**Background**

A consumer brand sells radio-control models and already has its own handsets, video goggles and battery chargers. In winter its customers race at home and in sports halls, flying by the picture from an onboard camera. The brand wants a small indoor FPV racing quadcopter with propeller guards, made under contract.

**Goals**

- 120 mm class, measured between diagonally opposite rotor shafts.
- 0.11 h (6.6 minutes) of flight on a charge, at a mean draw of no more than 21 W from a 3.7 V supply.
- Full thrust of at least 1.5 times the flying weight.
- The battery is changed by hand, without tools, between heats.
- A flat wall met in level flight, at any heading, must not touch a propeller.
- The owner can replace a motor without soldering.
- Ex-works cost of 28 dollars or less, without handset and goggles.

**Constraints**

- 30,000 a year.
- It fits a carry case of 185 x 185 x 60 mm inside, guards on, and weighs at most 80 g with its battery.
- Dry indoor use over hard floors. A flat drop from 0.25 m leaves it flyable, and battery and camera stay in place through a 40 g knock.
- The battery's plug is the keyed two-pole type of 2.0 mm pitch that the brand's chargers take.
- Control comes from the brand's 2.4 GHz handset. Video goes to its 5.8 GHz goggles on 40 channels, at 25 mW. Both must work across a 20 m hall.
- The maker is a moulder of small plastic parts with an electronics line. Every side slide in a mould adds to its cost, the thinnest edge that the shop will promise to fill is 0.35 mm, and final assembly is by hand.

# The design

**What 21 watts has to lift**

The flight time sets the battery. 21 W for 0.11 h is 2.31 Wh, or 0.62 Ah at 3.7 V. A 500 mAh pack would last 1.85 / 21 = 0.088 h, so I take a 650 mAh pouch of 7.5 x 25 x 45 mm, 16.3 g with its plug. With four 5 g motors the craft comes to 68 g, so each rotor carries 17 g in hover.

The cost aim decides the motor. Brushless motors would last longer, but each needs a three-phase driver with six transistors, 24 in all. Brushed coreless motors need one transistor each. I choose 8 x 20 mm cans with the propeller pressed straight on the 1 mm shaft. They run at 45,000 rpm unloaded, so they reach the speed I want without gears.

The shafts stand 83 mm apart along the craft and 86.6 mm across, which makes the diagonal 120 mm. The propellers are 58 mm across. Ideal hover power goes with one over the diameter, so 40 mm propellers would need 45 % more, and a flight that now averages 17.5 W would take 1.45 x 15.9 + 1.6 = 24.7 W, above the 21 W. 65 mm propellers would reach more than 2 mm in under the hull, which would stand in their inflow. I estimate 31 g of thrust for 1.4 mN m at 30,000 rpm. Four give 124 g, 1.8 times the weight. Hover takes 1.4 x 17 / 31 = 0.77 mN m, well inside the motor's rated 1.3. Full throttle lies slightly above the rating and is for bursts only. The blades are mostly 0.8 mm thick and end in a 0.35 mm trailing edge, the shop's limit.

The motors hang shaft down, with the propellers below the arms. With the propellers on top, the struts would stand in the fast wake instead of the slower inflow. The price is that the hubs end only 4.6 mm above the floor.

**Keeping blades off walls and floor**

Each motor gets its own guard: a spoke, a leg that is also the foot, and a 2 mm bar outside the blades. A full ring is the obvious alternative. It needs 242 mm of bar instead of 44, which adds 0.7 g a rotor and 2.8 g in all. Hover power grows with weight to the power 1.5, so the draw rises about 6 %, while the battery, even if emptied, has only 4 % to spare. On draw, the short bar wins. At front and sides the guards still stand at least 10 mm outside the blades. They are unfilled PA6, since they have to bend and come back.

The feet are springy. I estimate 3 mm of give a newton, so the craft sags 0.5 mm at rest. In a hard landing a skid under the belly must therefore meet the floor before the hubs do. Its toe is 2.6 mm up, 2 mm lower than the hubs, and two cross ribs carry its load to the belly's side walls and the frame, mostly past the circuit board.

**Battery above the deck, electronics below**

A battery slung underneath would put its foil pouch between the craft and the floor. I lay it on a 1 mm deck and let it slide in from the tail, with some 9 mm left outside to grip. The flight board, 40 x 24 x 0.8 mm FR4, hangs under the deck behind the belly cover. The frame's holes for its screws are blind, so no tip can reach the pouch.

A latch would be one more moulding and one more thing to break. A foam pad under a sloping bridge holds the battery instead. It is squeezed by a fifth on average, and at about 48 kPa on 180 mm² presses with 8.6 N. With friction of 0.45 on both faces that resists 7.7 N. A 40 g knock asks for 0.0163 x 9.81 x 40 = 6.4 N.

The camera sits in the nose, tilted up 10 degrees so that it looks level when the craft leans 10 degrees forward. The video transmitter stands 3.5 mm above a slotted deck, with air on both faces.

**One frame, from a mould that opens straight**

Cut plates would need separate motor mounts and many screws. At 30,000 a year one moulding can carry everything: deck, battery bay, arms and motor sleeves. It is PA6-GF30, because unfilled nylon is several times softer and the arms would droop. Each arm is two spread struts, which resist a sideways blow on the guard better than one strut between them would. They are about 3 mm wide and taper from 5.5 mm deep at the root to 2.5 mm at the motor. They are grooved from below, which saves weight and hides the motor leads. Windows in sleeves and bridges are formed where the mould halves meet, so this large tool needs no slide.

Four ribs in each sleeve grip the motor at 7.92 mm across, against its 8 mm can, and the guard's collar closes the sleeve's fingers on it. A snap-on cap covers the top and stops the motor from lifting. Canopy, belly cover and camera retainer are ABS shells. Only the motor cap needs slides, three of them, in a small tool. One propeller mould for each hand serves all four places, and one size of screw serves all eleven.

**Current and leads**

Four motors at 1.8 A and 1.6 W of video make about 7.7 A at full throttle. The firmware holds the total to 8 A, which is 12 C for a 25 C pack. Each motor's pair runs down inside its cap, along the inner strut's groove between three pairs of gripping beads, and into a keyed 3 A plug under the board. A blocked rotor would draw 5.4 A, so the firmware stops the motors after 0.3 s. The power lead is 22 AWG, tied against two posts so that they take a pull on the plug before its solder joints do. The receiver's antenna hangs inside the skid, and the video antenna stands in the canopy.

**Order of work**

Power lead and antenna are soldered to the board on the bench. Motors go into the frame from above, then the caps. The battery pad and tail lamp follow, then the board from below with its five plugs, and the belly cover. Transmitter, camera and retainer go in from above. After a test without propellers come canopy, guards, propellers and battery. To change a motor, the owner levers off the propeller, pulls off the guard, presses in the cap's legs to free it, opens the belly by four screws, unplugs the motor and lifts it out.

**Check against the brief**

- Class: met, 120 mm.
- Case, 185 x 185 x 60 mm: met. The guards span 164 x 165 mm, and the loose battery plug is the highest point at about 51 mm.
- Mass: 68 g, or 71 g with full rings; to be weighed, since the 9 g left must carry the rings' extra spokes and the second plug.
- Thrust: 1.8 times the weight by estimate, or 1.7 with full rings, and 1.5 while the firmware lowers the throttle limit. Both are to be tested.
- Draw and flight time: to be tested. 2.4 Wh / 21 W gives 0.114 h only if the cell is emptied. With a fifth left in it, as lithium packs need, 21 W lasts only 0.091 h. The mean may thus be no more than 0.8 x 2.4 / 0.11 = 17.5 W. While the mean since take-off is above that, the firmware lowers the throttle limit to 1.5 times the weight. By the motor's figures the craft then draws at most 4 x 3.2 V x 1.5 A + 1.6 W = 20.8 W, and in hover 4 x 2.5 V x 1.0 A + 1.6 W = 11.6 W. So it reaches 0.11 h if the stick stands at that limit for no more than 64 % of the flight, or 53 % with full rings.
- Battery change without tools: met. The plug parts by hand, and a pull of about 7.7 N on the 9 mm left outside draws the pack.
- Flat wall: at every heading the guards stand 10 mm or more outside the blades; how far a fast hit bends them in is to be tested. A chair leg can still enter between two guards and reach a blade. So can a finger or a child's face, so keeping people off the blades is missed. The guards must become full rings after all, each on several spokes, so that a push can't bend it into the blades, and clear of the belly cover, which must still come off. Seen from above, only 4.7 mm lie between the blades' tips and the cover's rear corners, so the ring's path and stiffness there have still to be worked out. The rings cost the 2.8 g and 6 % of draw worked out above and the spokes' share on top. A finger can still pass over or under a ring, so the canopy's roof is pad-printed in white: "Spinning blades cut. Keep fingers, face and hair away."
- Motor change without soldering: met, by the plug on each motor's leads. But the crushed ribs will grip a second motor less, and whether its can still stays put under the peak torque of 3 mN m has to be settled before release.
- Drop from 0.25 m: to be tested. The energy is 0.068 x 9.81 x 0.25 = 0.17 J. At an estimated 160 N/mm the skid gives 1.4 mm of its 2 mm, but the motors also swing down on their springy arms and a hub may touch. Only 0.6 mm is left for that swing, so it must be worked out before release, and the skid's toe set lower if it is more. From much above 0.3 m I expect struck hubs or yielded ribs.
- 40 g knock: to be tested, since for the battery it rests on foam and friction. The camera pulls with only 0.0025 x 9.81 x 40 = 1.0 N and is boxed in by saddle, cradle and screwed retainer, but goes through the same test.
- Battery plug: met for charging, it is the chargers' type, but missed for flight. It runs above its catalogue rating in flight, and hot contacts beside a lithium pouch can start a fire. The pack therefore needs a second plug for flight, rated for at least 8 A, and keeps this one for charging; the foam must hold the added weight, which may be 7.7 / (9.81 x 40) - 0.0163 = 0.0033 kg at most. Still to be worked out are the flight plug's type, its room beside the tail lamp, and where the charging plug is stowed in flight, out of the rear propellers' reach. The model that follows still lacks the flight plug and the full rings, and it can't be released without both.
- Handset and goggles: bands, channels and 25 mW met; range across the hall to be tested. The handset's radio protocol, which the receiver must speak, has still to be asked of the brand.
- Cost: not costed. Parts, moulds and assembly time, with full rings and flight plug, must be added up against the 28 dollars before release. Brushed motors, the slide-free frame mould, the missing latch and the single screw size serve it.
- Volume: the moulds and the hand assembly are laid out for 30,000 a year.

The propellers hold by press fit alone. With the bore at 0.95 ± 0.03 mm the grip may be as little as 0.02 mm, so every batch is gauged. That so slight a grip lasts once the nylon has crept, taken up damp or been levered off a shaft isn't shown: propellers at 0.98 mm must pass slip and pull-off tests first, or the bore must be made tighter.

design.py (build123d, millimetres) builds the pieces and their assembly, and ends with product, the parts list, where each made piece names the folder of its shop programs. Its other words: bodies: what moves as one, the first standing still; joins: how the copies of a body hold; joints: a tree, each at 0 in the pose drawn; holds_by: the pair that keeps a setting, or hand, or load; cables: drawn only; order: each copy with the way it comes from, and how far; show: about six seconds of the product at work; comes_out: pulls right out; slack: loose by nature, but captive; in_place: wound, tied or threaded where it sits; yearly: how many are made in a year; spec: the ratings, loads, sizes and flows of such a product; turn: leaves its place by turning; drives: what moves each axis; balances: it walks, flies, swims or balances; tolerances: datums, sizes and fits that matter, by piece. Part 1 of 2:

FILE: design.py
"""Indoor FPV racing quadcopter of the 120 mm class: four coreless motors, shaft down, with pusher propellers.
x points to the nose, y to the left, z up from the floor amid the rotors."""
import functools
import math

from build123d import *


UP = (Align.CENTER, Align.CENTER, Align.MIN)
DOWN = (Align.CENTER, Align.CENTER, Align.MAX)
FAR = 70  # reach of trimming cuts
DRAFT = 1
RIB_DRAFT = 0.6
SHUT_OFF = 3.5  # lean of an edge at which the halves of a mould meet

# Rotors: name, side along x, side along y, hand (1 turns anticlockwise from above), blade angle at rest
MOTOR_X, MOTOR_Y = 41.5, 43.3
ROTORS = [("front right", 1, -1, 1, -59), ("rear right", -1, -1, -1, -112), ("rear left", -1, 1, 1, 133), ("front left", 1, 1, -1, 30)]
POD_ANGLE = math.degrees(math.atan2(MOTOR_Y, MOTOR_X))
GUARD_ANGLE = 41

# Coreless motor 8 x 20
MOTOR_D, MOTOR_L, MOTOR_Z = 8, 20, 11.5
SHAFT_D, SHAFT_OUT = 1, 5
MOTOR_NOSE_D, MOTOR_NOSE = 3, 0.5
MOTOR_CAP_SUNK = 0.4
MAGNET_D, CUP_BORE, CUP_D, CAN_BORE = 5.6, 5.9, 6.8, 7.1

# Tapping screw 1.4 x 5 for plastics
SCREW_D, SCREW_L, HEAD_D, HEAD_H = 1.4, 5, 2.7, 1.15
PILOT_D, CLEAR_D, BOSS_D, HEAD_ROOM_D = 1.1, 1.7, 3.2, 3.2
FRAME_PILOT_D = 1.2  # wider in the glass-filled frame

# Frame: hull
DECK_Z, DECK = 24.3, 1
DECK_TOP = DECK_Z + DECK
HULL_Y, HULL_TOP, HULL_WALL = 14.1, 31.8, 1.2
TAIL_X, SHOULDER_X = -34, 34
NOSE_X, NOSE_Y = 39.4, 8
WIRE_WAY = (7.2, 5, 13)  # x, length and width of the deck's hole for the power lead, which passes its socket
HARNESS_WAY = (21, 4, 8)  # the same for the plug of lamp and video
DECK_VENTS, VENT_W = [(13, 0, 11), (16, 0, 11), *[(x, y, 7) for x in (25.6, 28.6) for y in (-7.8, 7.8)]], 1.5  # x, y and length: cooling air for the transmitter

# Frame: battery bay, 25.8 x 8.5, for a pouch that may be 25.5 wide and swell to 8.3
BAY_Y, BAY_TOP, BAY_LEAD_IN = HULL_Y - HULL_WALL, DECK_TOP + 8.5, (1.5, 0.5)
TAIL_WALL_X, REAR_BRIDGE_END, REAR_BRIDGE_TOP = -31.5, -27.3, BAY_TOP + 1
BAY_SECTION = [(BAY_Y + 0.2, DECK_Z), (BAY_Y + 0.1, BAY_TOP - 0.8), (BAY_Y - 0.7, BAY_TOP)]  # half outlines, as y and z
REAR_BRIDGE_SECTION = [(HULL_Y - 0.3, DECK_TOP), (HULL_Y - 0.1, HULL_TOP), (HULL_Y - 0.15, BAY_TOP - 0.3), (BAY_Y - 0.3, REAR_BRIDGE_TOP)]
PAD_BRIDGE_X, TIE_X, PAD_BRIDGE_T, PAD_LIP = -14.6, -3.2, 1.2, 1  # the forward bridge presses the foam pad on the pack, and its lip backs the pad
PAD_ROOF, PAD_TILT = (-9.35, 0, 36), 8  # the roof slopes, so that the pad's face is the pack's lead-in
PAD_ROOM_SECTION = [BAY_SECTION[0], (BAY_Y + 0.1, 32.6), (8.3, 38)]
PAD_BRIDGE_SECTION = [*REAR_BRIDGE_SECTION[:2], (HULL_Y - 0.15, 33.2), (9.3, 39)]
TAIL_WALL_Y, TAIL_WALL_TOP, TAIL_WALL = (-6.5, 5), 38.6, 1
LEAD_Y, LEAD_D = 2.5, 1.6
TIE_Z, TIE_W, TIE_T, TIE_GATE, TIE_POST = 37.5, 1.8, 0.9, 3.6, (2, 1.4, 3)  # a tie on the power leads bears on two posts
STOP_X, STOP_Y, STOP_WALL, STOP_RIB_Y, STOP_RIB_L = 2, 9, 1, 7.4, 6  # front stop of the pack

# Frame: arms
PAD_Z, PAD_TOP, PAD_Y = 22.5, 25, 40
RAIL_TOP = 29.8
ARM_OUTLINE = [(8, 19), (36.6, 51), (47, 51), (50.5, 47.5), (50.7, 41.2), (44, 33), (33.7, 13.5),
               (30.2, 13.5), (40.6, 33), (32.2, 41.1), (12.4, 19), (12, 13.5)]
ARM_FALL_ANGLE, ARM_FALL = 63, (24, 50)  # the struts' backs fall from the rail to the pad along this bearing
ARM_WALL, ARM_ROOF, ARM_EDGE = 0.9, 1.2, 0.4  # grooved from below
GROOVE_START, GROOVE_ANGLE = (10.2, 19), 48.2  # middle line of the inner strut
GRIPS, GRIP_D, GRIP_GAP = (4, 16, 27), 1, 1.05  # pairs of beads along its groove pinch the two motor leads
RAIL_WINDOW = (4.7, 15.5, 6.4, 2.2)  # x, y, length and width

# Frame: motor sleeves
SLEEVE_R, SLEEVE_Z, SLEEVE_EDGE = 4.8, 10.6, 1
SLEEVE_BORE, SLEEVE_SEAT, LIP_D = MOTOR_D, 2.8, 4.6  # the straight seat only centres the can, since the sills of its closed ring are weld lines
CRUSH_RIB_D, CRUSH_RIB_TOP, CRUSH_RIB_RAMP = 1.2, 22.2, 1  # a rib on each drafted finger grips the can up through the guard's collar; the core strips over its ramp
CRUSH_RIB_BORE = MOTOR_D - 0.08  # damp and a warm can take 0.04 of this grip
SILL_Z, WINDOW_W, WINDOWS = 12.9, 3.1, (0, 90, 270)
CATCH_Z = 21.2  # the inboard window ends here, on the ledge for the guard's barb
SLOT_W, SLOT_R, SILL_R = 4.1, 5.3, 4.8
WIRE_SLOT_W, WIRE_SLOT_R = 2.8, 6.3
KEY_R, KEY_L, KEY_W, KEY_H, KEY_PLAY = 7.2, 2.1, 2.6, 1.1, 0.1  # clocks the guard
KEY_HOLE_D = 1.6

# Motor cap
CAP_R, CAP_H, CAP_BORE = 4.9, 12.1, MOTOR_D + 0.1
CAP_SHOULDER_R, CAP_PLAY = 3.7, 0.15  # stops the rim of the can, should thrust lift it
CAP_WINDOW_W, CAP_WINDOW_Z = 2.6, (4.4, 6.1)
HOOD_W, HOOD_R, HOOD_H, HOOD_WALL, HOOD_LEAN = 3.8, 7.1, 9.2, 0.8, 3
LEG_W, LEG_IN, LEG_OUT, LEG_ROOT, LEG_END = 3.4, 4.6, 5.2, 2.5, -2.3
LEG_SLIT, BARB = 0.5, 0.45

# Guard: collar, spine, bar and foot
COLLAR_R, COLLAR_Z, COLLAR_TOP = 6.3, 17.2, PAD_Z - 0.1
COLLAR_GRIP = 0.045  # on the radius of the sleeve's taper
TONGUE_R, TONGUE_T, TONGUE_W, TONGUE_ROOT, TONGUE_BARB, TONGUE_NOTCH = 4.95, 0.65, 2.6, 18.2, 0.5, 3.8  # snaps over the sleeve's ledge
SPINE_LINE, SPINE_KNEE = [(4.6, 18.1), (26, 14.6), (37.1, 13.4), (37.8, 0.8)], 3  # the spine's widest line, as reach and height
SPINE_SIZES = [(0, 2.9, 4.2), (0.06, 1.95, 4), (0.12, 1.65, 3.8), (0.3, 1.5, 2.9), (0.52, 1.3, 1.9), (0.73, 1.15, 1.9), (0.87, 1.25, 2.2), (1, 0.9, 1.5)]  # share of its length, half width, depth
SPINE_BELLY, SPINE_STEPS = 0.6, 32
BAR_X, BAR_Z, BAR_D, BAR_BOW, BAR_SPAN, BAR_TIP_D = 38.5, 5.8, 2, 50, 21.2, 2.3
FOOT_W, FOOT_T, FOOT_WEB = 3.7, 1.6, 3.2

# Propeller: stations of radius, leading edge, trailing edge and thickness
PROP_TOP, BLADE_Z, HUB_D, HUB_L = 10.3, 8.6, 4, 5.7
PROP_BORE, PROP_BORE_L = SHAFT_D - 0.05, PROP_TOP - MOTOR_Z + SHAFT_OUT  # the bore's floor seats on the shaft's end
PROP_BORE_TOL = 0.03  # either way: the press fit alone drives and holds the propeller, so its bore is gauged
PROP_PITCH, ROOT_ANGLE = 20, 32  # 31 g of thrust for 1.4 mN m at 30,000 rpm
BLADE = [(1.2, 1.1, -1.1, 1.2), (4, 1.9, -1.5, 1.0), (7.5, 3.6, -2.2, 0.9), (11.5, 4.8, -2.9, 0.8), (16, 5.1, -3.2, 0.8), (20.5, 4.3, -3.1, 0.8),
         (24.5, 2.8, -2.7, 0.75), (27.5, 0.8, -2.1, 0.7), (29, -0.7, -1.8, 0.55)]
BLADE_CAMBER, TRAILING_EDGE = 0.05, 0.35  # share of the chord, and the least land that the mould fills

# Canopy: half outlines at two heights, roof line, lower edge
CANOPY_WALL, CANOPY_Z, CANOPY_EDGE = 1, 32, 1.3
PLAN_Z = (29, 50)
PLAN_LOW = [(-33, 13.2), (-20, 14), (0, 13.7), (20, 13.4), (35, 13.1), (42.6, 11.3), (48.7, 6.5), (52.2, 0)]
PLAN_HIGH = [(-29.3, 8.4), (-19, 10.4), (0, 11.9), (20, 12.2), (35, 11.9), (41.8, 10.4), (47.8, 5.9), (51, 0)]
ROOF_LINE = [(-36, 43.2), (-20, 44.9), (0, 47), (20, 48.5), (38, 49.1), (55, 48.3)]
ROOF_R = 55
CHANNEL_Y, CHANNEL_START, CHANNEL_RISE, CHANNEL_BANK = 5.2, (-30, 41.3), 7, 35
CANOPY_HEM = [(-34, 42.6), (-24.4, CANOPY_Z), (38.6, CANOPY_Z), (41, 37.5), (43, 43), (46, 45), (54, 45.6)]
SKIRT = [(-2, 16.2, 39.2), (41, 14.8, 34.4)]  # x, half width, height at which its slope is SKIRT_ROOT from the middle
SKIRT_ROOT, SKIRT_LAND = 11, 0.6
SCOOP_PLAN = [(3.2, 10), (3.2, 12.8), (-3.2, 20.4), (-22, 18), (-26, 14), (-27.5, 10)]
SCOOP_ROOF, SCOOP_SLOPE = (2, 12.8, 40), (0.165, -0.4)
SCOOP_DRAFT, SCOOP_Z, SCOOP_DROP = 5, 30.5, (16.4, 17.4)
SCOOP_VENT, SCOOP_VENT_X = [(30, 14.2), (32, 14.3), (33.1, 15), (33.1, 16.1), (32, 16.8), (30, 17)], (-28, -21.5)  # the open tail of a scoop, as height and half width
SCOOP_SCREW, SPIGOT = (-6, 16.5), 0.4
TOWER_X, TOWER_D, TOWER_TOP, TOWER_ROOF = 27, 5.4, 41.5, 1.5

# Belly cover and flight board
BELLY_Z, BELLY_TOP, BELLY_WALL = 18.7, DECK_Z - 0.15, 1
BELLY_X, BELLY_Y, BELLY_RAKE = (-23, 21.8), 13.9, 1.8
KEEL_Z, KEEL_IN = 17.4, 2.6  # the floor is dished for sockets and solder joints
SKID_X, SKID_L, SKID_W, HEEL_Z = -1, 7, 4.3, 4.7
SKID_Z, HEEL_X, SKID_ROOT = 2.6, -2.4, 2.5  # its toe stands 2 below the propellers' hubs, and its root flares into the floor
RIB_SPAN, RIB_T, RIB_Z, RIB_TOP, RIB_KNEE = 6, 1.2, 12.4, 20.1, 8  # two cross ribs carry the skid's load to the side walls
VENT_X, VENT_L = (-14.5, -11, 9, 12.5), 12
WIRE_NOTCH_X, WIRE_NOTCH_W, WIRE_NOTCH_H = 9.4, 3, 1.6
BOARD_L, BOARD_W, BOARD_T, BOARD_Z, BOARD_CORNER = 40, 24, 0.8, 20.6, 1.5
BOARD_TOP = BOARD_Z + BOARD_T
BOARD_NOTCH_W, BOARD_NOTCH_H = 4, 1  # the motor leads pass the board's edge here
BOARD_HOLES = [(x, y) for x in (-17.3, 17.3) for y in (-9.3, 9.3)]
BOARD_PINS, BOARD_PIN_D, BOARD_PIN_HOLE = [(-18, -5), (18, 4.4)], 1.2, 1.4  # offset, so that the board fits one way only
BELLY_SEAT_Z, PILOT_FLOOR = 19.2, 0.6  # blind pilot holes keep the screws' tips from the pack
POWER_PADS = [(6.8, 3.3), (6.8, 0.5)]  # plus and minus; the joints are trimmed to 1.5 under the board
ANTENNA_PAD, ANTENNA_WIRE, ANTENNA_R, ANTENNA_PITCH, ANTENNA_TURNS, ANTENNA_LEG = (-1.6, 0), 0.4, 0.8, 1.5, 9, 1  # a helix for 2.4 GHz, fed over the skid
WIRE_D = 0.6  # motor, lamp and video leads

# Sockets under the board and their plugs (Molex Pico-EZmate 78171 and 78172, 1.2 mm pitch)
EZ_PITCH, EZ_BACK, EZ_MOUTH, EZ_SIDE, EZ_H, EZ_MATED, EZ_WALL, EZ_FLOOR, EZ_GRIP = 1.2, -2, 2.5, 1.5, 1.4, 1.55, 0.6, 0.3, 0.04
MOTOR_SOCKET_Y, HARNESS_SOCKET_X = 7.3, 16.4

# Camera, transmitter and lamp
CAMERA_X, CAMERA_Z, CAMERA_TILT = 38.6, 37.6, 10
BARREL_D, LENS_D, CAMERA_BOARD, CAMERA_HOLDER = 8.4, 9.6, 12, 9  # M7 x 0.5 lens in its holder
CAMERA_BACK, CAMERA_LEAD_Y, CAMERA_LEAD_Z = -5.4, -3.4, 3
SADDLE_X, CRADLE_Y, CRADLE_T, CAMERA_PLAY = 37.6, 3.2, 1.2, 0.1  # two ribs seat the lens holder at its tilt and back the sensor board
RETAINER_SCREW, RETAINER_T, RETAINER_BACK, RETAINER_Y, RETAINER_WALL = (36.2, 7.8), 1.5, 33, 6.3, 1.1  # its ears seat hard on the bosses
CAMERA_PAD_X, CAMERA_PAD_L, CAMERA_PAD_W, CAMERA_PAD_T, CAMERA_PAD_ROOM = -2.85, 3, 8, 1.5, 1  # squeezed by a third
VTX_X, VTX_Z, VTX_L, VTX_W, VTX_T = 17.2, 28.8, 13, 20, 0.8  # it stands 3.5 clear of the deck, with air on both faces
VTX_HOLES, VTX_RIB_T = [(-4.6, 8.1), (4.6, -8.1)], 1
VTX_SOCKETS, VTX_SOCKET_TOP = [(-4.4, -6.8), (0, -6.8)], 5.1  # supply and camera
BUTTON_X, BUTTON_W, BUTTON_PROUD = 4.6, 2.4, 1.5  # the channel button stands out of the left wall, between the front struts
LAMP_Y, LAMP_Z, LAMP_D, LAMP_L, LAMP_PITCH = -3.2, 36.8, 5, 8.7, 2.54

# Pack and plugs (Molex 51005 and 51006 style, 2.0 mm pitch)
CELL_L, CELL_W, CELL_T, CELL_EDGE, CELL_END = 45, 25, 7.5, 2.5, 7.5
WRAP_Y, WRAP_T, TAB_L = (-11, 7.5), 0.25, 2.5
PAD_L, PAD_W, PAD_T = 10, 18, 4  # EVA, 60 kPa at a quarter: squeezed by up to 39%, it presses with 9 N
PLUG_PITCH, PLUG_L, PLUG_W, PLUG_H, PLUG_IN = 2, 9.5, 4.8, 3.1, 6
SOCKET_L, SOCKET_WALL = 12, 0.55
SOCKET_AT, PLUG_AT, PLUG_TILT = (-38, LEAD_Y, 39), (-59.3, LEAD_Y, 46), 20


def both_sides(points):
    """A half outline and its mirror image in y, as one anticlockwise loop."""
    return [*[(x, -y) for x, y in points if y], *reversed(points)]


def bearing(sx, sy, angle):
    """An angle of the front left quarter, mirrored into another quarter."""
    return math.degrees(math.atan2(sy * math.sin(math.radians(angle)), sx * math.cos(math.radians(angle))))


def pod_places(z=0, angle=POD_ANGLE):
    """The four motor axes, with x pointing outward."""
    return [Location((sx * MOTOR_X, sy * MOTOR_Y, z), (0, 0, bearing(sx, sy, angle))) for _, sx, sy, _, _ in ROTORS]


def prism(plane, outline, reach=FAR):
    """An outline drawn out to both sides of its plane."""
    with BuildPart() as body:
        with BuildSketch(plane):
            Polygon(*outline, align=None)
        extrude(amount=reach, both=True)
    return body.part


def across(half):
    """A half outline in y and z, mirrored and drawn out along x."""
    return prism(Plane.YZ, [(y, z) for z, y in both_sides([(z, y) for y, z in half])])


def frustum(levels):
    """A tapered block through rectangles (z, x0, x1, y0, y1)."""
    with BuildPart() as body:
        for z, x0, x1, y0, y1 in levels:
            with BuildSketch(Plane.XY.offset(z)):
                with Locations(((x0 + x1) / 2, (y0 + y1) / 2)):
                    Rectangle(x1 - x0, y1 - y0)
        loft(ruled=True)
    return body.part


def lean(height, angle=RIB_DRAFT):
    return height * math.tan(math.radians(angle))


def post(d, z0, z1, angle=RIB_DRAFT):
    """A drafted round post or core pin, d across at z0 and slimmer at z1."""
    with BuildPart() as body:
        with BuildSketch(Plane.XZ):
            Polygon((0, z0), (d / 2, z0), (d / 2 - lean(abs(z1 - z0), angle), z1), (0, z1), align=None)
        revolve(axis=Axis.Z)
    return body.part


def pilot_hole(z0, z1, d=FRAME_PILOT_D):
    """A screw's pilot hole with its lead-in at z0."""
    way = math.copysign(0.2, z1 - z0)
    with BuildPart() as body:
        with BuildSketch(Plane.XZ):
            Polygon((0, z0), (d / 2 + 0.2, z0), (d / 2, z0 + way), (d / 2, z1), (0, z1), align=None)
        revolve(axis=Axis.Z)
    return body.part


CAMERA_PLACE = Location((CAMERA_X, 0, CAMERA_Z), (0, -CAMERA_TILT, 0))
PAD_PLACE = Location(PAD_ROOF, (0, PAD_TILT, 0))
RETAINER_SCREWS = both_sides([RETAINER_SCREW])
VTX_SCREWS = [(VTX_X + x, y) for x, y in VTX_HOLES]
SCOOP_SCREWS = both_sides([SCOOP_SCREW])


# ---------------------------------------------------------------- frame

def under_frame():
    """All that lies below the frame's underside, which falls from the hull to the pads."""
    return prism(Plane.YZ, [(-FAR, 0), (FAR, 0), (FAR, PAD_Z), (PAD_Y, PAD_Z), (HULL_Y + 0.4, DECK_Z), (-HULL_Y - 0.4, DECK_Z), (-PAD_Y, PAD_Z), (-FAR, PAD_Z)])


def over_arms(drop=0):
    """All that lies above the backs of the left arms, lowered by drop."""
    rail, pad = RAIL_TOP - drop, PAD_TOP - drop
    line = [(-FAR, rail), (ARM_FALL[0], rail), (ARM_FALL[1], pad), (2 * FAR, pad), (2 * FAR, FAR), (-FAR, FAR)]
    return [prism(Plane.XZ.rotated((0, 0, turn)), line, 2 * FAR) for turn in (ARM_FALL_ANGLE, 180 - ARM_FALL_ANGLE)]


LEFT_ARMS = [*[(-x, y) for x, y in ARM_OUTLINE], *reversed(ARM_OUTLINE)]


@functools.cache
def left_grooves():
    """The hollow under struts, pads and rail, which carries the motor leads."""
    with BuildPart() as grooves:
        with BuildSketch(Plane.XY.offset(PAD_Z - 0.5)):
            Polygon(*[(x, y if y > HULL_Y else y - ARM_WALL) for x, y in LEFT_ARMS], align=None)
            offset(amount=-ARM_WALL, kind=Kind.INTERSECTION)
            split(bisect_by=Plane.XZ.offset(-HULL_Y), keep=Keep.BOTTOM)
        extrude(amount=RAIL_TOP - PAD_Z, dir=(0, 0, 1), taper=RIB_DRAFT)
        add(over_arms(ARM_ROOF), mode=Mode.SUBTRACT)
        with Locations(*[Location((sx * GROOVE_START[0], GROOVE_START[1]), (0, 0, bearing(sx, 1, GROOVE_ANGLE))) for sx in (1, -1)]):
            with Locations(*[(along, side * (GRIP_GAP + GRIP_D) / 2, PAD_Z - 1) for along in GRIPS for side in (1, -1)]):
                Cylinder(GRIP_D / 2, RAIL_TOP - PAD_Z, align=UP, mode=Mode.SUBTRACT)
    return grooves.part


def left_arms():
    """Two twin-strut arms with their pads, and the rail between them."""
    with BuildPart() as arms:
        with BuildSketch(Plane.XY.offset(PAD_Z)):
            Polygon(*LEFT_ARMS, align=None)
        extrude(amount=HULL_TOP - PAD_Z, dir=(0, 0, 1), taper=RIB_DRAFT)
        add(over_arms(), mode=Mode.SUBTRACT)
        backs = [e for f in arms.faces() if f.normal_at().Z > 0.9 for e in f.edges()]
        chamfer([e for e in backs if backs.count(e) == 1 and e.center().Y > HULL_Y], ARM_EDGE)
        add(left_grooves(), mode=Mode.SUBTRACT)
        add(under_frame(), mode=Mode.SUBTRACT)
        with BuildSketch(Plane.XY.offset(RAIL_TOP)):
            with Locations(RAIL_WINDOW[:2]):
                RectangleRounded(*RAIL_WINDOW[2:], 0.5)
        extrude(amount=-ARM_ROOF, mode=Mode.SUBTRACT)
    return arms.part


def sleeve_room():
    """The motor's seat in a pod, with the four window slots that run up through the pad."""
    seat, top = MOTOR_Z + 0.2 + SLEEVE_SEAT, PAD_TOP + 0.5
    with BuildPart() as room:
        with BuildSketch(Plane.XZ):
            Polygon((0, SLEEVE_Z), (LIP_D / 2, SLEEVE_Z), (LIP_D / 2, MOTOR_Z), (SLEEVE_BORE / 2 - 0.2, MOTOR_Z), (SLEEVE_BORE / 2, MOTOR_Z + 0.2),
                    (SLEEVE_BORE / 2, seat), (SLEEVE_BORE / 2 + lean(top - 1 - seat), top - 1), (SLEEVE_BORE / 2 + 0.6, top), (0, top), align=None)
        revolve(axis=Axis.Z)
        with Locations((0, 0, seat + CRUSH_RIB_RAMP)):
            with PolarLocations((CRUSH_RIB_BORE + CRUSH_RIB_D) / 2, 4, 45):
                Cylinder(CRUSH_RIB_D / 2, CRUSH_RIB_TOP - seat - CRUSH_RIB_RAMP, align=UP, mode=Mode.SUBTRACT)
                Cone(CRUSH_RIB_D / 2 - 0.1, CRUSH_RIB_D / 2, CRUSH_RIB_RAMP, align=DOWN, mode=Mode.SUBTRACT)
        slot = frustum([(SILL_Z, 2, SILL_R, -WINDOW_W / 2, WINDOW_W / 2), (top, 2, SLOT_R, -SLOT_W / 2, SLOT_W / 2)])
        with Locations(*[Rotation(0, 0, turn) for turn in WINDOWS]):
            add(slot)
        with Locations(Rotation(0, 0, 180)):
            add(slot.split(Plane.XY.offset(CATCH_Z), Keep.TOP))
        add(frustum([(PAD_TOP - ARM_ROOF, -WIRE_SLOT_R + 0.1, -2, -WIRE_SLOT_W / 2, WIRE_SLOT_W / 2), (top, -WIRE_SLOT_R, -2, -WIRE_SLOT_W / 2, WIRE_SLOT_W / 2)]))
    return room.part


def sleeve_r(z):
    return SLEEVE_R + lean(z - COLLAR_Z, DRAFT)


def sleeve():
    with BuildPart() as tube:
        with BuildSketch(Plane.XZ) as side:
            top = PAD_TOP - 0.5
            Polygon((0, SLEEVE_Z), (sleeve_r(SLEEVE_Z), SLEEVE_Z), (sleeve_r(top), top), (0, top), align=None)
            fillet(side.vertices().group_by(Axis.Y)[0].sort_by(Axis.X)[-1], SLEEVE_EDGE)
        revolve(axis=Axis.Z)
    return tube.part


def deck_window(x0, x1):
    """The reach of the core that comes up through the deck to form a bridge."""
    return frustum([(DECK_Z, x0 - 0.6, x1 + 0.6, -HULL_Y, HULL_Y), (TAIL_WALL_TOP, x0 - 0.05, x1 + 0.05, -HULL_Y, HULL_Y)])


def rear_bridge_room():
    """The pack's way under the rear bridge, with its lead-in, and the window in the deck below it."""
    length, rise = BAY_LEAD_IN
    with BuildPart() as room:
        for x, lift in ((TAIL_WALL_X - 1, rise), (TAIL_WALL_X, rise), (TAIL_WALL_X + length, 0), (REAR_BRIDGE_END + 1, 0)):
            with BuildSketch(Plane.YZ.offset(x)):
                Polygon(*[(y, z) for z, y in both_sides([(z + lift if z > HULL_TOP else z, y) for y, z in BAY_SECTION])], align=None)
        loft(ruled=True)
        add(deck_window(TAIL_WALL_X, REAR_BRIDGE_END), mode=Mode.INTERSECT)
    return room.part


def pad_bridge_room():
    """The room for pack and pad under the forward bridge, and the window in the deck below it."""
    with BuildPart() as room:
        add(across(PAD_ROOM_SECTION))
        split(bisect_by=Plane(PAD_PLACE), keep=Keep.BOTTOM)
        add(frustum([(BAY_TOP, TIE_X - PAD_LIP, FAR, -FAR, FAR), (TAIL_WALL_TOP, TIE_X - PAD_LIP - 0.1, FAR, -FAR, FAR)]), mode=Mode.SUBTRACT)
        add(deck_window(PAD_BRIDGE_X, TIE_X), mode=Mode.INTERSECT)
    return room.part


def bridges():
    """The two straps over the pack."""
    with BuildPart() as straps:
        add(across(PAD_BRIDGE_SECTION) & frustum([(DECK_TOP, PAD_BRIDGE_X, TIE_X, -FAR, FAR), (FAR, PAD_BRIDGE_X, TIE_X, -FAR, FAR)]))
        split(bisect_by=Plane(PAD_PLACE).offset(PAD_BRIDGE_T), keep=Keep.BOTTOM)
        add(across(REAR_BRIDGE_SECTION) & frustum([(DECK_TOP, TAIL_WALL_X, REAR_BRIDGE_END, -FAR, FAR), (FAR, TAIL_WALL_X, REAR_BRIDGE_END, -FAR, FAR)]))
    return straps.part


def bay_lead_ins():
    """The flared mouth of the bay, and the ramps that lift the pack's nose out of the deck's windows."""
    length, flare = BAY_LEAD_IN
    with BuildPart() as cuts:
        for x, grow in ((TAIL_X - 0.1, flare), (TAIL_X + length, 0)):
            with BuildSketch(Plane.YZ.offset(x)):
                Polygon(*[(y, z) for z, y in both_sides([(DECK_TOP - 0.6 * grow, BAY_Y - 0.1 + grow), (HULL_TOP, BAY_Y + grow)])], align=None)
        loft()
        for x in (REAR_BRIDGE_END + 0.4, TIE_X + 0.4):
            add(prism(Plane.XZ, [(x, DECK_TOP - flare), (x + length, DECK_TOP), (x, DECK_TOP)], BAY_Y - 0.1))
    return cuts.part


def cradle_rib(y):
    """One of the two ribs under the camera: a post behind the sensor board, a notch for its edge and a seat for the lens holder."""
    on_camera = lambda along, up: tuple((CAMERA_PLACE * Pos(along, 0, up)).position)[::2]
    back = CAMERA_BACK - CAMERA_PLAY / 2
    crest, notch, seat = on_camera(back - 1.5, 0), on_camera(back, -CAMERA_BOARD / 2 - 0.3), on_camera(back + 1.5, -CAMERA_HOLDER / 2)
    end = on_camera(-1.3, -CAMERA_HOLDER / 2)
    with BuildPart() as rib:
        add(prism(Plane.XZ, [(crest[0] - 1.5, DECK_TOP), crest, on_camera(back - 0.3, 0), on_camera(back, -0.8), notch, (seat[0] - 0.05, notch[1]), seat, end, (end[0], DECK_TOP)]))
        half, slim = CRADLE_T / 2, lean(CAMERA_Z - DECK_TOP)
        add(frustum([(DECK_TOP, 0, FAR, y - half, y + half), (CAMERA_Z, 0, FAR, y - half + slim, y + half - slim)]), mode=Mode.INTERSECT)
    return rib.part


def frame_cores():
    """The holes that are cored from below: in the tower, the bosses and the pads."""
    with BuildPart() as holes:
        with Locations((TOWER_X, 0)):
            add(post(HEAD_ROOM_D + 0.3, DECK_Z, TOWER_TOP - TOWER_ROOF))
        with Locations(*RETAINER_SCREWS):
            add(post(BOSS_D - 1.2, DECK_Z, CAMERA_Z - SCREW_L - 1))
        with Locations(*BOARD_HOLES):
            add(pilot_hole(BOARD_TOP, DECK_TOP - PILOT_FLOOR))
        with Locations(*pod_places(PAD_Z, GUARD_ANGLE)):
            with Locations((KEY_R, 0)):
                Box(KEY_L + 2 * KEY_PLAY, KEY_W + 2 * KEY_PLAY, KEY_H + 0.3, align=UP)
    return holes.part


@functools.cache
def make_frame():
    hull = both_sides([(TAIL_X, HULL_Y), (SHOULDER_X, HULL_Y), (NOSE_X, NOSE_Y)])
    with BuildPart() as frame:
        # hull: deck and side walls, open at the tail
        with BuildSketch(Plane.XY.offset(DECK_Z)):
            Polygon(*hull, align=None)
        extrude(amount=HULL_TOP - DECK_Z, dir=(0, 0, 1), taper=RIB_DRAFT)
        add(left_arms())
        mirror(about=Plane.XZ)
        with BuildSketch(Plane.XY.offset(DECK_TOP)):
            Polygon(*[(x - 5 if x == TAIL_X else x, y) for x, y in hull], align=None)
            offset(amount=-HULL_WALL, kind=Kind.INTERSECTION)
        extrude(amount=HULL_TOP - DECK_Z, dir=(0, 0, 1), taper=-RIB_DRAFT, mode=Mode.SUBTRACT)

        # battery bay: two bridges, the tail wall with slots for lamp and power lead, the tie's posts and the ribbed front stop
        add(bridges())
        add([rear_bridge_room(), pad_bridge_room()], mode=Mode.SUBTRACT)
        add(bay_lead_ins(), mode=Mode.SUBTRACT)
        wall_x = TAIL_WALL_X
        add(frustum([(REAR_BRIDGE_TOP, wall_x, wall_x + TAIL_WALL + 0.1, *TAIL_WALL_Y), (TAIL_WALL_TOP, wall_x + 0.05, wall_x + TAIL_WALL, TAIL_WALL_Y[0] + 0.3, TAIL_WALL_Y[1] - 0.3)]))
        for y, width in ((LAMP_Y, 1), (LEAD_Y, LEAD_D + 0.1)):
            add(frustum([(REAR_BRIDGE_TOP, wall_x - 1, wall_x + 2, y - width / 2, y + width / 2), (TAIL_WALL_TOP, wall_x - 1, wall_x + 2, y - width / 2 - 0.1, y + width / 2 + 0.1)]), mode=Mode.SUBTRACT)
        length, width, height = TIE_POST
        for y in (LEAD_Y - TIE_GATE / 2 - width, LEAD_Y + TIE_GATE / 2):
            add(frustum([(TIE_Z - height / 2, TIE_X - length, TIE_X, y, y + width), (TIE_Z + height / 2, TIE_X - length + 0.1, TIE_X - 0.05, y + 0.1, y + width - 0.1)]))
        add(frustum([(DECK_TOP, STOP_X, STOP_X + STOP_WALL + 0.1, -STOP_Y, STOP_Y), (HULL_TOP - 1, STOP_X + 0.1, STOP_X + STOP_WALL, 1 - STOP_Y, STOP_Y - 1)]))
        for y in (STOP_RIB_Y, -STOP_RIB_Y):
            add(frustum([(DECK_TOP, STOP_X + 0.5, STOP_X + STOP_RIB_L, y - 0.45, y + 0.45), (HULL_TOP - 1.5, STOP_X + 0.5, STOP_X + 1.5, y - 0.38, y + 0.38)]))

        # holes in the deck for leads and cooling air
        with BuildSketch(Plane.XY.offset(DECK_Z)):
            for x, length, width in (WIRE_WAY, HARNESS_WAY):
                with Locations((x, 0)):
                    RectangleRounded(length, width, 1.5)
            for x, y, length in DECK_VENTS:
                with Locations((x, y)):
                    SlotOverall(length, VENT_W, rotation=90)
        extrude(amount=DECK, mode=Mode.SUBTRACT)

        # two ribs with screw bosses for the transmitter, and the notch for its button
        for x, y in VTX_SCREWS:
            half, reach = VTX_RIB_T / 2, abs(x - VTX_X) + 0.5
            add(frustum([(DECK_TOP, VTX_X - reach, VTX_X + reach, y - half, y + half), (VTX_Z, VTX_X - reach + 0.1, VTX_X + reach - 0.1, y - half + 0.05, y + half - 0.05)]))
        with Locations(*VTX_SCREWS):
            add(post(BOSS_D + 0.1, DECK_TOP, VTX_Z))
            add(pilot_hole(VTX_Z, DECK_Z), mode=Mode.SUBTRACT)
        x, half = VTX_X + BUTTON_X, BUTTON_W / 2 + 0.4
        add(frustum([(VTX_Z + VTX_T - 0.2, x - half, x + half, BAY_Y - 1, HULL_Y + 1), (HULL_TOP, x - half - 0.3, x + half + 0.3, BAY_Y - 1, HULL_Y + 1)]), mode=Mode.SUBTRACT)

        # camera saddle and cradle, with the retainer's bosses cored from below
        add(frustum([(DECK_TOP, SADDLE_X, NOSE_X - 0.05, -NOSE_Y, NOSE_Y), (CAMERA_Z, SADDLE_X + 0.15, NOSE_X - 0.2, 0.2 - NOSE_Y, NOSE_Y - 0.2)]))
        with Locations(CAMERA_PLACE):
            Cylinder(BARREL_D / 2, 6, rotation=(0, 90, 0), mode=Mode.SUBTRACT)
        add([cradle_rib(CRADLE_Y), cradle_rib(-CRADLE_Y)])
        with Locations(*RETAINER_SCREWS):
            add(post(BOSS_D + 0.6, DECK_TOP, CAMERA_Z))
            add(pilot_hole(CAMERA_Z, CAMERA_Z - SCREW_L), mode=Mode.SUBTRACT)

        # canopy seats: a hollow tower behind the camera, and one on each rail
        with Locations((TOWER_X, 0)):
            add(post(TOWER_D, DECK_TOP, TOWER_TOP))
        with Locations((TOWER_X, 0, TOWER_TOP), *[(x, y, RAIL_TOP) for x, y in SCOOP_SCREWS]):
            Cylinder(BOSS_D / 2 + 0.15, SPIGOT, align=DOWN, mode=Mode.SUBTRACT)
            Cylinder(CLEAR_D / 2, TOWER_ROOF, align=DOWN, mode=Mode.SUBTRACT)

        # bosses and locating pins of the flight board
        with Locations(*BOARD_HOLES):
            add(post(BOSS_D, DECK_Z, BOARD_TOP))
        with Locations(*[(x, y, DECK_Z) for x, y in BOARD_PINS]):
            Cylinder(BOARD_PIN_D / 2, DECK_Z - BOARD_Z, align=DOWN)
            with Locations((0, 0, BOARD_Z - DECK_Z)):
                Cone(BOARD_PIN_D / 2 - 0.3, BOARD_PIN_D / 2, 0.4, align=DOWN)

        # motor sleeves, and the sockets of the guards' keys
        with BuildSketch(Plane.XY.offset(PAD_Z)):
            with Locations(*pod_places(0, GUARD_ANGLE)):
                Polygon(*both_sides([(SLEEVE_R - 0.4, KEY_W / 2 + 2.2), (KEY_R + KEY_L / 2 + 0.6, KEY_W / 2 + 0.8)]), align=None)
        extrude(amount=PAD_TOP - PAD_Z - 0.6, dir=(0, 0, 1))
        with Locations(*pod_places()):
            add(sleeve())
            add(sleeve_room(), mode=Mode.SUBTRACT)
        add(frame_cores(), mode=Mode.SUBTRACT)
        with Locations(*pod_places(PAD_TOP, GUARD_ANGLE)):
            with Locations((KEY_R + 0.2, 0)):
                Cylinder(KEY_HOLE_D / 2, PAD_TOP - PAD_Z, align=DOWN, mode=Mode.SUBTRACT)
    return frame.part


# ---------------------------------------------------------------- motor cap

CAP_SHOULDER = MOTOR_Z + MOTOR_L + CAP_PLAY - PAD_TOP


def cap_room():
    """The room in a cap for the end of the motor and its leads."""
    with BuildPart() as room:
        with BuildSketch(Plane.XZ):
            with BuildLine():
                crown = CAP_H - CAP_R + CAP_SHOULDER_R + 0.2
                Polyline((0, crown), (0, LEG_END), (CAP_BORE / 2 + 0.1, LEG_END), (CAP_BORE / 2, CAP_SHOULDER), (CAP_SHOULDER_R, CAP_SHOULDER), (CAP_SHOULDER_R, crown - CAP_SHOULDER_R))
                RadiusArc((CAP_SHOULDER_R, crown - CAP_SHOULDER_R), (0, crown), -CAP_SHOULDER_R)
            make_face()
        revolve(axis=Axis.Z)
        inner, top = HOOD_R - HOOD_WALL, HOOD_H - HOOD_WALL
        half = HOOD_W / 2 - HOOD_WALL
        add(frustum([(0, -inner, -2, -half, half), (top, lean(top, HOOD_LEAN) - inner, -2, lean(top) - half, half - lean(top))]))
    return room.part


def cap_window():
    with BuildPart() as window:
        with Locations((CAP_R, 0, CAP_WINDOW_Z[0])):
            Box(3, CAP_WINDOW_W, CAP_WINDOW_Z[1] - CAP_WINDOW_Z[0], align=UP)
    return window.part


@functools.cache
def make_motor_cap():
    waist = CAP_R - 0.1
    catch = -ARM_ROOF - CAP_PLAY
    with BuildPart() as hood:
        add(frustum([(0, -HOOD_R, -2, -HOOD_W / 2, HOOD_W / 2), (HOOD_H, lean(HOOD_H, HOOD_LEAN) - HOOD_R, -2, lean(HOOD_H) - HOOD_W / 2, HOOD_W / 2 - lean(HOOD_H))]))
        fillet(hood.faces().sort_by(Axis.X)[0].edges().sort_by(Axis.Z)[1:], 0.7)
    with BuildPart() as cap:
        with BuildSketch(Plane.XZ):
            with BuildLine():
                Polyline((0, CAP_H), (0, 0), (CAP_R, 0), (waist, CAP_H - waist))
                RadiusArc((waist, CAP_H - waist), (0, CAP_H), -waist)
            make_face()
        revolve(axis=Axis.Z)
        add(hood.part)
        # two snap legs, freed by slits, and a tab that fills the outer slot of the pad
        with Locations((0, CAP_R, 0), (0, -CAP_R, 0)):
            Box(LEG_W + 2 * LEG_SLIT, CAP_R, LEG_ROOT, align=UP, mode=Mode.SUBTRACT)
        leg = [(LEG_IN, LEG_END), (LEG_OUT - 0.05, LEG_END), (LEG_OUT + BARB, catch - 0.2), (LEG_OUT + BARB, catch), (LEG_OUT, catch), (LEG_OUT - 0.05, LEG_ROOT + 0.4),
               (CAP_R - 0.4, LEG_ROOT + 1.3), (3.5, LEG_ROOT + 1.3), (3.5, LEG_ROOT), (LEG_IN - 0.08, LEG_ROOT)]
        with PolarLocations(0, 2):
            add(prism(Plane.YZ, leg, LEG_W / 2))
        add(prism(Plane.XZ, [(3.5, -1), (LEG_OUT - 0.3, -1), (LEG_OUT - 0.05, -0.6), (LEG_OUT - 0.05, 0.2), (3.5, 1)], LEG_W / 2))
        add(cap_room(), mode=Mode.SUBTRACT)
        with Locations(*[Rotation(0, 0, turn) for turn in WINDOWS]):
            add(cap_window(), mode=Mode.SUBTRACT)
    return cap.part


# ---------------------------------------------------------------- guard

def egg(plane, half, over, under, n=2.4):
    """A rounded section, widest along the plane's x axis."""
    turns = [math.radians(a) for a in range(-90, 270, 20)]
    full = lambda v: math.copysign(abs(v) ** (2 / n), v)
    points = [plane.from_local_coords((half * full(math.cos(t)), (over if math.sin(t) > 0 else under) * full(math.sin(t)))) for t in turns]
    return Face(Wire(Edge.make_spline(points, periodic=True, parameters=list(range(len(points) + 1)))))


def spine_line():
    with BuildLine(Plane.XZ) as line:
        FilletPolyline(*SPINE_LINE, radius=SPINE_KNEE)
    return line.wire()


def spine():
    """Spoke and leg in one sweep, which slims from the collar to the foot."""
    line, sections = spine_line(), []
    for share in (k / SPINE_STEPS for k in range(SPINE_STEPS + 1)):
        a, b = next(pair for pair in zip(SPINE_SIZES, SPINE_SIZES[1:]) if share <= pair[1][0])
        half, depth = (u + (v - u) * (share - a[0]) / (b[0] - a[0]) for u, v in zip(a[1:], b[1:]))
        sections.append(egg(Plane(line @ share, x_dir=(0, 1, 0), z_dir=line % share), half, depth, SPINE_BELLY))
    with BuildPart() as body:
        loft(sections)
    return body.part


def collar_bore():
    """The taper that seats on the sleeve, with its lead-in."""
    with BuildPart() as bore:
        with BuildSketch(Plane.XZ):
            low, high = (sleeve_r(z) - COLLAR_GRIP for z in (COLLAR_Z, COLLAR_TOP - 0.5))
            Polygon((0, COLLAR_Z), (low, COLLAR_Z), (high, COLLAR_TOP - 0.5), (high + 0.3, COLLAR_TOP), (0, COLLAR_TOP), align=None)
        revolve(axis=Axis.Z)
    return bore.part


def on_tongue(outline):
    """A side outline, as reach inboard and height, cut to the tongue's tapering width."""
    half = TONGUE_W / 2
    with BuildPart() as body:
        add(prism(Plane.XZ, [(-r, z) for r, z in outline]))
        add(frustum([(COLLAR_Z, -FAR, 0, -half, half), (COLLAR_TOP, -FAR, 0, 0.3 - half, half - 0.3)]), mode=Mode.INTERSECT)
    return body.part


# The barb's underside slopes by 22 degrees, so that a firm pull takes the guard off.
BARB_HEEL, BARB_TIP = (TONGUE_R, CATCH_Z + 0.1), (TONGUE_R - TONGUE_BARB, CATCH_Z + 0.3)


def under_barb():
    """The relief below the barb, through which the core reaches it."""
    return on_tongue([(TONGUE_R + 0.07, COLLAR_Z), BARB_HEEL, BARB_TIP, (TONGUE_R - 1.3, BARB_TIP[1]), (TONGUE_R - 1.6, COLLAR_Z)])


@functools.cache
def make_guard():
    sweep_angle = math.asin(BAR_SPAN / BAR_BOW)
    tip = (BAR_X - BAR_BOW * (1 - math.cos(sweep_angle)), BAR_SPAN)
    inner, outer, neck = BAR_X - FOOT_T / 2, BAR_X + FOOT_T / 2, BAR_Z + 4.5
    with BuildPart() as web:
        with BuildSketch(Plane.YZ.offset(inner)) as cross:
            Polygon((0.15 - FOOT_W / 2, 0), (FOOT_W / 2 - 0.15, 0), (FOOT_W / 2, BAR_Z), (1.2, BAR_Z), (0.8, neck), (-0.8, neck), (-1.2, BAR_Z), (-FOOT_W / 2, BAR_Z), align=None)
            with Locations((0, BAR_Z)):
                Rectangle(FOOT_W + 2 * FOOT_WEB + 0.6, BAR_D / 2)
            fillet([v for v in cross.vertices() if abs(v.X) < FOOT_W and abs(v.Y - BAR_Z) < BAR_D / 2], FOOT_WEB)
            fillet(cross.vertices().group_by(Axis.Y)[0], 1)
        extrude(amount=FOOT_T, dir=(1, 0, 0))
        add(prism(Plane.XZ, [(inner + 0.2, 0), (outer - 0.3, 0), (outer - 0.2, BAR_Z), (outer - 0.6, neck), (inner + 0.1, neck), (inner + 0.05, BAR_Z)]), mode=Mode.INTERSECT)
    with BuildPart() as guard:
        with BuildSketch(Plane.YZ):
            Polygon((0, COLLAR_Z), (COLLAR_R - 0.4, COLLAR_Z), (COLLAR_R, COLLAR_Z + 0.4), (COLLAR_R - 0.1, COLLAR_TOP), (0, COLLAR_TOP), align=None)
        revolve(axis=Axis.Z)
        add(spine())
        with BuildLine() as bow:
            ThreePointArc((*tip, BAR_Z), (BAR_X, 0, BAR_Z), (tip[0], -tip[1], BAR_Z))
        with BuildSketch(Plane(bow.line @ 0, x_dir=(0, 0, 1), z_dir=bow.line % 0)):
            Circle(BAR_D / 2)
        sweep(path=bow.line)
        with Locations(*[(*end, BAR_Z) for end in both_sides([tip])]):
            Sphere(BAR_TIP_D / 2)
        add(web.part)
        # the key on its pedestal, and the snap tongue in a notch of the collar
        half, end = KEY_W / 2, KEY_R + KEY_L / 2
        add(frustum([(SPINE_LINE[0][1], COLLAR_R - 1, end + 0.1, -half - 0.1, half + 0.1), (COLLAR_TOP, COLLAR_R - 1, end, -half, half)]))
        with Locations((KEY_R, 0, COLLAR_TOP)):
            Box(KEY_L, KEY_W, KEY_H, align=UP)
        chamfer(guard.edges().group_by(Axis.Z)[-1], 0.3)
        add(collar_bore(), mode=Mode.SUBTRACT)
        half, back = TONGUE_NOTCH / 2, TONGUE_R + TONGUE_T
        add(frustum([(TONGUE_ROOT, -FAR, 0, -half, half), (COLLAR_TOP, -FAR, 0, -half - 0.1, half + 0.1)]), mode=Mode.SUBTRACT)
        add(on_tongue([(TONGUE_R, TONGUE_ROOT), BARB_HEEL, BARB_TIP, (BARB_TIP[0], BARB_TIP[1] + 0.1), (TONGUE_R, COLLAR_TOP), (back, COLLAR_TOP), (back + 0.08, TONGUE_ROOT)]))
        add(under_barb(), mode=Mode.SUBTRACT)
    return guard.part


# ---------------------------------------------------------------- propellers

def blade_angle(r):
    return min(math.atan(PROP_PITCH / (2 * math.pi * r)), math.radians(ROOT_ANGLE))


def blade_section(r, lead, trail, thickness):
    """A cambered aerofoil with a round nose and a tapering tail: NACA four-digit thickness about a parabolic mean line."""
    slope, width = math.tan(blade_angle(r)), lead - trail
    stretch, points = math.hypot(1, slope), []
    for step in range(-8, 9):
        s = 1 - math.cos(step * math.pi / 16)  # share of the chord, from the nose
        form = 2.969 * math.sqrt(s) - 1.26 * s - 3.516 * s ** 2 + 2.843 * s ** 3 - 1.036 * s ** 4
        half = ((thickness - 0.3 * TRAILING_EDGE) * form + TRAILING_EDGE * s) / 2
        rise = 4 * BLADE_CAMBER * width * stretch * s * (1 - s) + math.copysign(half, step)
        y = lead - s * width
        points.append((r, y, BLADE_Z + y * slope + rise * stretch))
    return Face(Wire([Edge.make_spline(points, parameters=list(range(len(points)))), Edge.make_line(points[-1], points[0])]))


@functools.cache
def make_propeller_ccw():
    with BuildPart() as propeller:
        blade = loft([blade_section(*station) for station in BLADE])
        add(blade.rotate(Axis.Z, 180))
        with BuildSketch(Plane.YZ):
            with BuildLine():
                tip, ball = PROP_TOP - HUB_L, HUB_D / 2 - 0.05
                Polyline((0, tip), (0, PROP_TOP), (HUB_D / 2 - 0.05, PROP_TOP), (HUB_D / 2, BLADE_Z), (ball, tip + ball))
                RadiusArc((ball, tip + ball), (0, tip), ball)
            make_face()
        revolve(axis=Axis.Z)
        with Locations((0, 0, PROP_TOP)):
            CounterSinkHole(PROP_BORE / 2, PROP_BORE / 2 + 0.3, PROP_BORE_L, 90)
    return propeller.part


@functools.cache
def make_propeller_cw():
    with BuildPart() as propeller:
        add(make_propeller_ccw())
        mirror(about=Plane.XZ, mode=Mode.REPLACE)
    return propeller.part

# ---------------------------------------------------------------- canopy

def canopy_plan(points, z, inset):
    """The canopy's outline at one height: a straight tail, and one curve round the sides and nose."""
    side = Edge.make_spline([(x, y, z) for x, y in both_sides(points)])
    spots = [(side @ (k / 40), side % (k / 40)) for k in range(41)]
    line = [p + Vector(-t.Y, t.X, 0) * inset for p, t in spots]
    for end in (0, -1):
        line[end] += Vector(inset, 0, 0)
    curve = Edge.make_spline(line, parameters=list(range(len(line))))
    return Face(Wire([curve, Edge.make_line(line[-1], line[0])]))


@functools.cache
def canopy_body(inset=0):
    """The canopy as a solid; with an inset, the room inside it."""
    sag = ROOF_R - math.sqrt(ROOF_R ** 2 - 16 ** 2)
    with BuildPart() as roof:
        for x, z in ROOF_LINE:
            with BuildSketch(Plane.YZ.offset(x)):
                with BuildLine():
                    ThreePointArc((-16, z - inset - sag), (0, z - inset), (16, z - inset - sag))
                    Polyline((16, z - inset - sag), (16, 20), (-16, 20), (-16, z - inset - sag))
                make_face()
        loft()
    with BuildPart() as scoop:
        with BuildSketch(Plane.XY.offset(PLAN_Z[0])):
            Polygon(*SCOOP_PLAN, align=None)
            if inset:
                offset(amount=-inset, kind=Kind.INTERSECTION)
        extrude(amount=12, dir=(0, 0, 1), taper=SCOOP_DRAFT)
        lid = Plane(SCOOP_ROOF, z_dir=(-SCOOP_SLOPE[0], -SCOOP_SLOPE[1], 1))
        split(bisect_by=lid.offset(-inset), keep=Keep.BOTTOM)
        if not inset:
            fillet(scoop.faces().sort_by(Axis.Z)[-1].edges().sort_by(Axis.Y)[-1], CANOPY_EDGE)
    with BuildPart() as skirt:
        for x, y, z in SKIRT:
            with BuildSketch(Plane.YZ.offset(x - (1.5 * inset if x < 0 else 0))):
                half = [(PLAN_Z[0], y + 0.1 - inset), (CANOPY_Z + SKIRT_LAND - 0.6 * inset, y - inset), (z - 1.3 * inset, SKIRT_ROOT - 0.4 * inset)]
                Polygon(*[(b, a) for a, b in both_sides(half)], align=None)
        loft(ruled=True)
    with BuildPart() as channel:
        x, z = CHANNEL_START
        with BuildSketch(Plane((x, 0, z), x_dir=(0, 1, 0), z_dir=(math.cos(math.radians(CHANNEL_RISE)), 0, math.sin(math.radians(CHANNEL_RISE))))):
            foot, bank = CHANNEL_Y + 0.3 * inset, 4 / math.tan(math.radians(CHANNEL_BANK))
            Polygon((-foot, -inset), (foot, -inset), (foot + bank, 4 - inset), (-foot - bank, 4 - inset), align=None)
        extrude(amount=FAR, both=True)
    with BuildPart() as body:
        loft([canopy_plan(points, z, inset) for points, z in zip((PLAN_LOW, PLAN_HIGH), PLAN_Z)], ruled=True)
        add(roof.part, mode=Mode.INTERSECT)
        if not inset:
            fillet(body.faces().sort_by(Axis.Z)[-1].edges().sort_by(SortBy.LENGTH)[1:], CANOPY_EDGE)
        add(channel.part, mode=Mode.SUBTRACT)
        add(skirt.part)
        add([scoop.part, scoop.part.mirror(Plane.XZ)])
    return body.part


@functools.cache
def under_canopy():
    """All that lies below the canopy's lower edge: it rises at tail and nose, drops along the scoops and arches over their vents."""
    with BuildPart() as below:
        add(prism(Plane.XZ, [(-FAR, 0), (-FAR, CANOPY_HEM[0][1]), *CANOPY_HEM, (FAR, CANOPY_HEM[-1][1]), (FAR, 0)]))
        add(across(BAY_SECTION).split(Plane.YZ.offset(SCOOP_VENT_X[1]), Keep.BOTTOM))  # the pack's way
        for side in (1, -1):
            drop = prism(Plane.YZ, [(side * SCOOP_DROP[0], CANOPY_Z), (side * SCOOP_DROP[1], SCOOP_Z), (side * FAR, SCOOP_Z), (side * FAR, CANOPY_Z)])
            add(drop & frustum([(SCOOP_Z, CANOPY_HEM[1][0] + 1, 4, -FAR, FAR), (CANOPY_Z, CANOPY_HEM[1][0], 5, -FAR, FAR)]), mode=Mode.SUBTRACT)
            (x0, x1), vent = SCOOP_VENT_X, prism(Plane.YZ, [(side * y, z) for z, y in SCOOP_VENT])
            add(vent & frustum([(PLAN_Z[0], x0, x1, -FAR, FAR), (CANOPY_Z + 2, x0 + 0.5, x1 - 0.5, -FAR, FAR)]))
    return below.part


@functools.cache
def canopy_bosses():
    """Three screw bosses that hang from the roof and the scoops."""
    seat = RAIL_TOP - SPIGOT
    with BuildPart() as bosses:
        with Locations(*SCOOP_SCREWS):
            add(post(BOSS_D + 0.1, 39, seat, 0.55))
        for x, y in SCOOP_SCREWS:
            add(frustum([(CANOPY_Z, x - 0.4, x + 0.4, *sorted((y, y * 1.25))), (39, x - 0.5, x + 0.5, *sorted((y, y * 1.25)))]))
        with Locations((TOWER_X, 0)):
            add(post(BOSS_D + 0.15, 49, TOWER_TOP - SPIGOT))
        add(canopy_body(CANOPY_WALL / 2), mode=Mode.INTERSECT)
        with Locations(*[(x, y, seat) for x, y in SCOOP_SCREWS], (TOWER_X, 0, TOWER_TOP - SPIGOT)):
            add(pilot_hole(0, SCREW_L + 1.3, PILOT_D), mode=Mode.SUBTRACT)
    return bosses.part


@functools.cache
def make_canopy():
    with BuildPart() as canopy:
        add(canopy_body())
        add(canopy_body(CANOPY_WALL), mode=Mode.SUBTRACT)
        add(under_canopy(), mode=Mode.SUBTRACT)
        add(canopy_bosses())
    return canopy.part


# ---------------------------------------------------------------- belly cover and camera retainer

BELLY_FLARE = lean(BELLY_TOP - BELLY_Z, DRAFT)


def belly_body(inset=0):
    """The cover as a solid: a dished floor, upright sides and raked ends; with an inset, the room inside it."""
    x0, x1 = BELLY_X
    levels = [(KEEL_Z + inset, -KEEL_IN - 0.25 * inset, -KEEL_IN - 0.25 * inset), (BELLY_Z + 0.6 * inset, -0.85 * inset, -inset), (BELLY_TOP, BELLY_RAKE - 1.05 * inset, BELLY_FLARE - inset)]
    return frustum([(z, x0 - along, x1 + along, -BELLY_Y - side, BELLY_Y + side) for z, along, side in levels])


def skid(inset=0):
    """The post under the belly with its flared root, heel and toe; with an inset, the room inside it."""
    knee, draft = KEEL_Z - SKID_ROOT + 0.4 * inset, lean(KEEL_Z - SKID_Z)
    levels = [(SKID_Z + inset, -inset), (knee, draft - inset), (KEEL_Z + inset, draft + SKID_ROOT - 0.4 * inset)]
    x, z = HEEL_X + 0.4 * inset, HEEL_Z + inset
    with BuildPart() as body:
        add(frustum([(level, SKID_X - SKID_L / 2 - grow, SKID_X + SKID_L / 2 + grow, -SKID_W / 2 - grow, SKID_W / 2 + grow) for level, grow in levels]))
        add(prism(Plane.XZ, [(-FAR, 0), (-FAR, z), (x, z), (x + z, 0)]), mode=Mode.SUBTRACT)
    return body.part


def cross_ribs(half):
    """A half outline in y and z, cut to the two ribs that stand in line with the skid's end walls and slim away from the floor."""
    sizes = [(z, RIB_T / 2 - lean(abs(z - KEEL_Z))) for z in (RIB_Z, KEEL_Z, RIB_TOP)]
    return [across(half) & frustum([(z, x - t, x + t, -FAR, FAR) for z, t in sizes]) for x in (SKID_X - RIB_SPAN / 2, SKID_X + RIB_SPAN / 2)]


@functools.cache
def belly_room():
    """The room for board and antenna, less the ribs and the bosses that clamp the board, and with notches for the motor leads."""
    floor = KEEL_Z + BELLY_WALL
    with BuildPart() as room:
        add(belly_body(BELLY_WALL))
        for rib in cross_ribs([(BELLY_Y, floor), (BELLY_Y, RIB_TOP)]):
            add(rib - across([(SKID_W / 2 + SKID_ROOT, floor), (RIB_KNEE, RIB_TOP)]), mode=Mode.SUBTRACT)
        add(skid(BELLY_WALL))
        with Locations(*[(x, y, floor) for x, y in BOARD_HOLES]):
            Cone(HEAD_ROOM_D / 2 + 1.3, BOSS_D / 2 + 0.4, BOARD_Z - floor, align=UP, mode=Mode.SUBTRACT)
        with GridLocations(2 * WIRE_NOTCH_X, 2 * BELLY_Y, 2, 2):
            add(frustum([(BELLY_TOP - WIRE_NOTCH_H, 0.2 - WIRE_NOTCH_W / 2, WIRE_NOTCH_W / 2 - 0.2, -1.6, 1.6), (BELLY_TOP, -WIRE_NOTCH_W / 2, WIRE_NOTCH_W / 2, -1.8, 1.8)]))
    return room.part


@functools.cache
def make_belly_cover():
    with BuildPart() as cover:
        add(belly_body())
        fillet(cover.edges() - cover.edges().group_by(Axis.Z)[-1], 0.6)
        # The skid houses the receiver's antenna and meets the floor before the hubs when the guards give.
        # Its ribs bear on the side walls, whose rim then closes on the frame under the hull's walls.
        add(skid())
        fillet([e for e in cover.edges().filter_by(Axis.Y) if e.center().Z < HEEL_Z + 0.1], 0.6)
        add(cross_ribs([(SKID_W / 2, RIB_Z), (BELLY_Y - KEEL_IN - 0.3, KEEL_Z)]))
        add(belly_room(), mode=Mode.SUBTRACT)
        # sunk screw seats and cooling slots
        with Locations(*[(x, y, KEEL_Z) for x, y in BOARD_HOLES]):
            Cylinder(HEAD_ROOM_D / 2, BELLY_SEAT_Z - KEEL_Z, align=UP, mode=Mode.SUBTRACT)
            Cylinder(CLEAR_D / 2, BOARD_Z - KEEL_Z, align=UP, mode=Mode.SUBTRACT)
        with BuildSketch(Plane.XY.offset(KEEL_Z)):
            with Locations(*[(x, 0) for x in VENT_X]):
                SlotOverall(VENT_L, VENT_W, rotation=90)
        extrude(amount=BELLY_WALL, mode=Mode.SUBTRACT)
    return cover.part


def retainer_hood(inset=0):
    """The hood over the lens holder, with its roof at the camera's tilt; with an inset, the room inside it, open behind."""
    slim, side = lean(CAMERA_BOARD), RETAINER_Y - inset
    back, front = RETAINER_BACK, NOSE_X - 0.2 - inset
    with BuildPart() as hood:
        add(frustum([(CAMERA_Z, back, front, -side, side), (CAMERA_Z + CAMERA_BOARD, back + lean(CAMERA_BOARD, SHUT_OFF), front - slim, slim - side, side - slim)]))
        split(bisect_by=Plane(CAMERA_PLACE).offset(CAMERA_HOLDER / 2 + CAMERA_PAD_ROOM + RETAINER_WALL - inset), keep=Keep.BOTTOM)
        fillet(hood.faces().sort_by(Axis.Z)[-1].edges().sort_by(Axis.X)[1:], 1.3 - inset)
        if inset:
            with Locations(CAMERA_PLACE):
                Cylinder(BARREL_D / 2 + CAMERA_PLAY, 3, rotation=(0, 90, 0))
    return hood.part


@functools.cache
def make_camera_retainer():
    """Holds the camera down in its cradle through a foam pad, and leaves the canopy's nose open for cooling air."""
    x, y = RETAINER_SCREW
    with BuildPart() as retainer:
        with BuildSketch(Plane.XY.offset(CAMERA_Z)):
            with Locations((x, 0)):
                SlotCenterToCenter(2 * y, BOSS_D + 0.8, rotation=90)
            with Locations(*RETAINER_SCREWS):
                Circle(CLEAR_D / 2, mode=Mode.SUBTRACT)
        extrude(amount=RETAINER_T)
        add(retainer_hood())
        add(retainer_hood(RETAINER_WALL), mode=Mode.SUBTRACT)
    return retainer.part
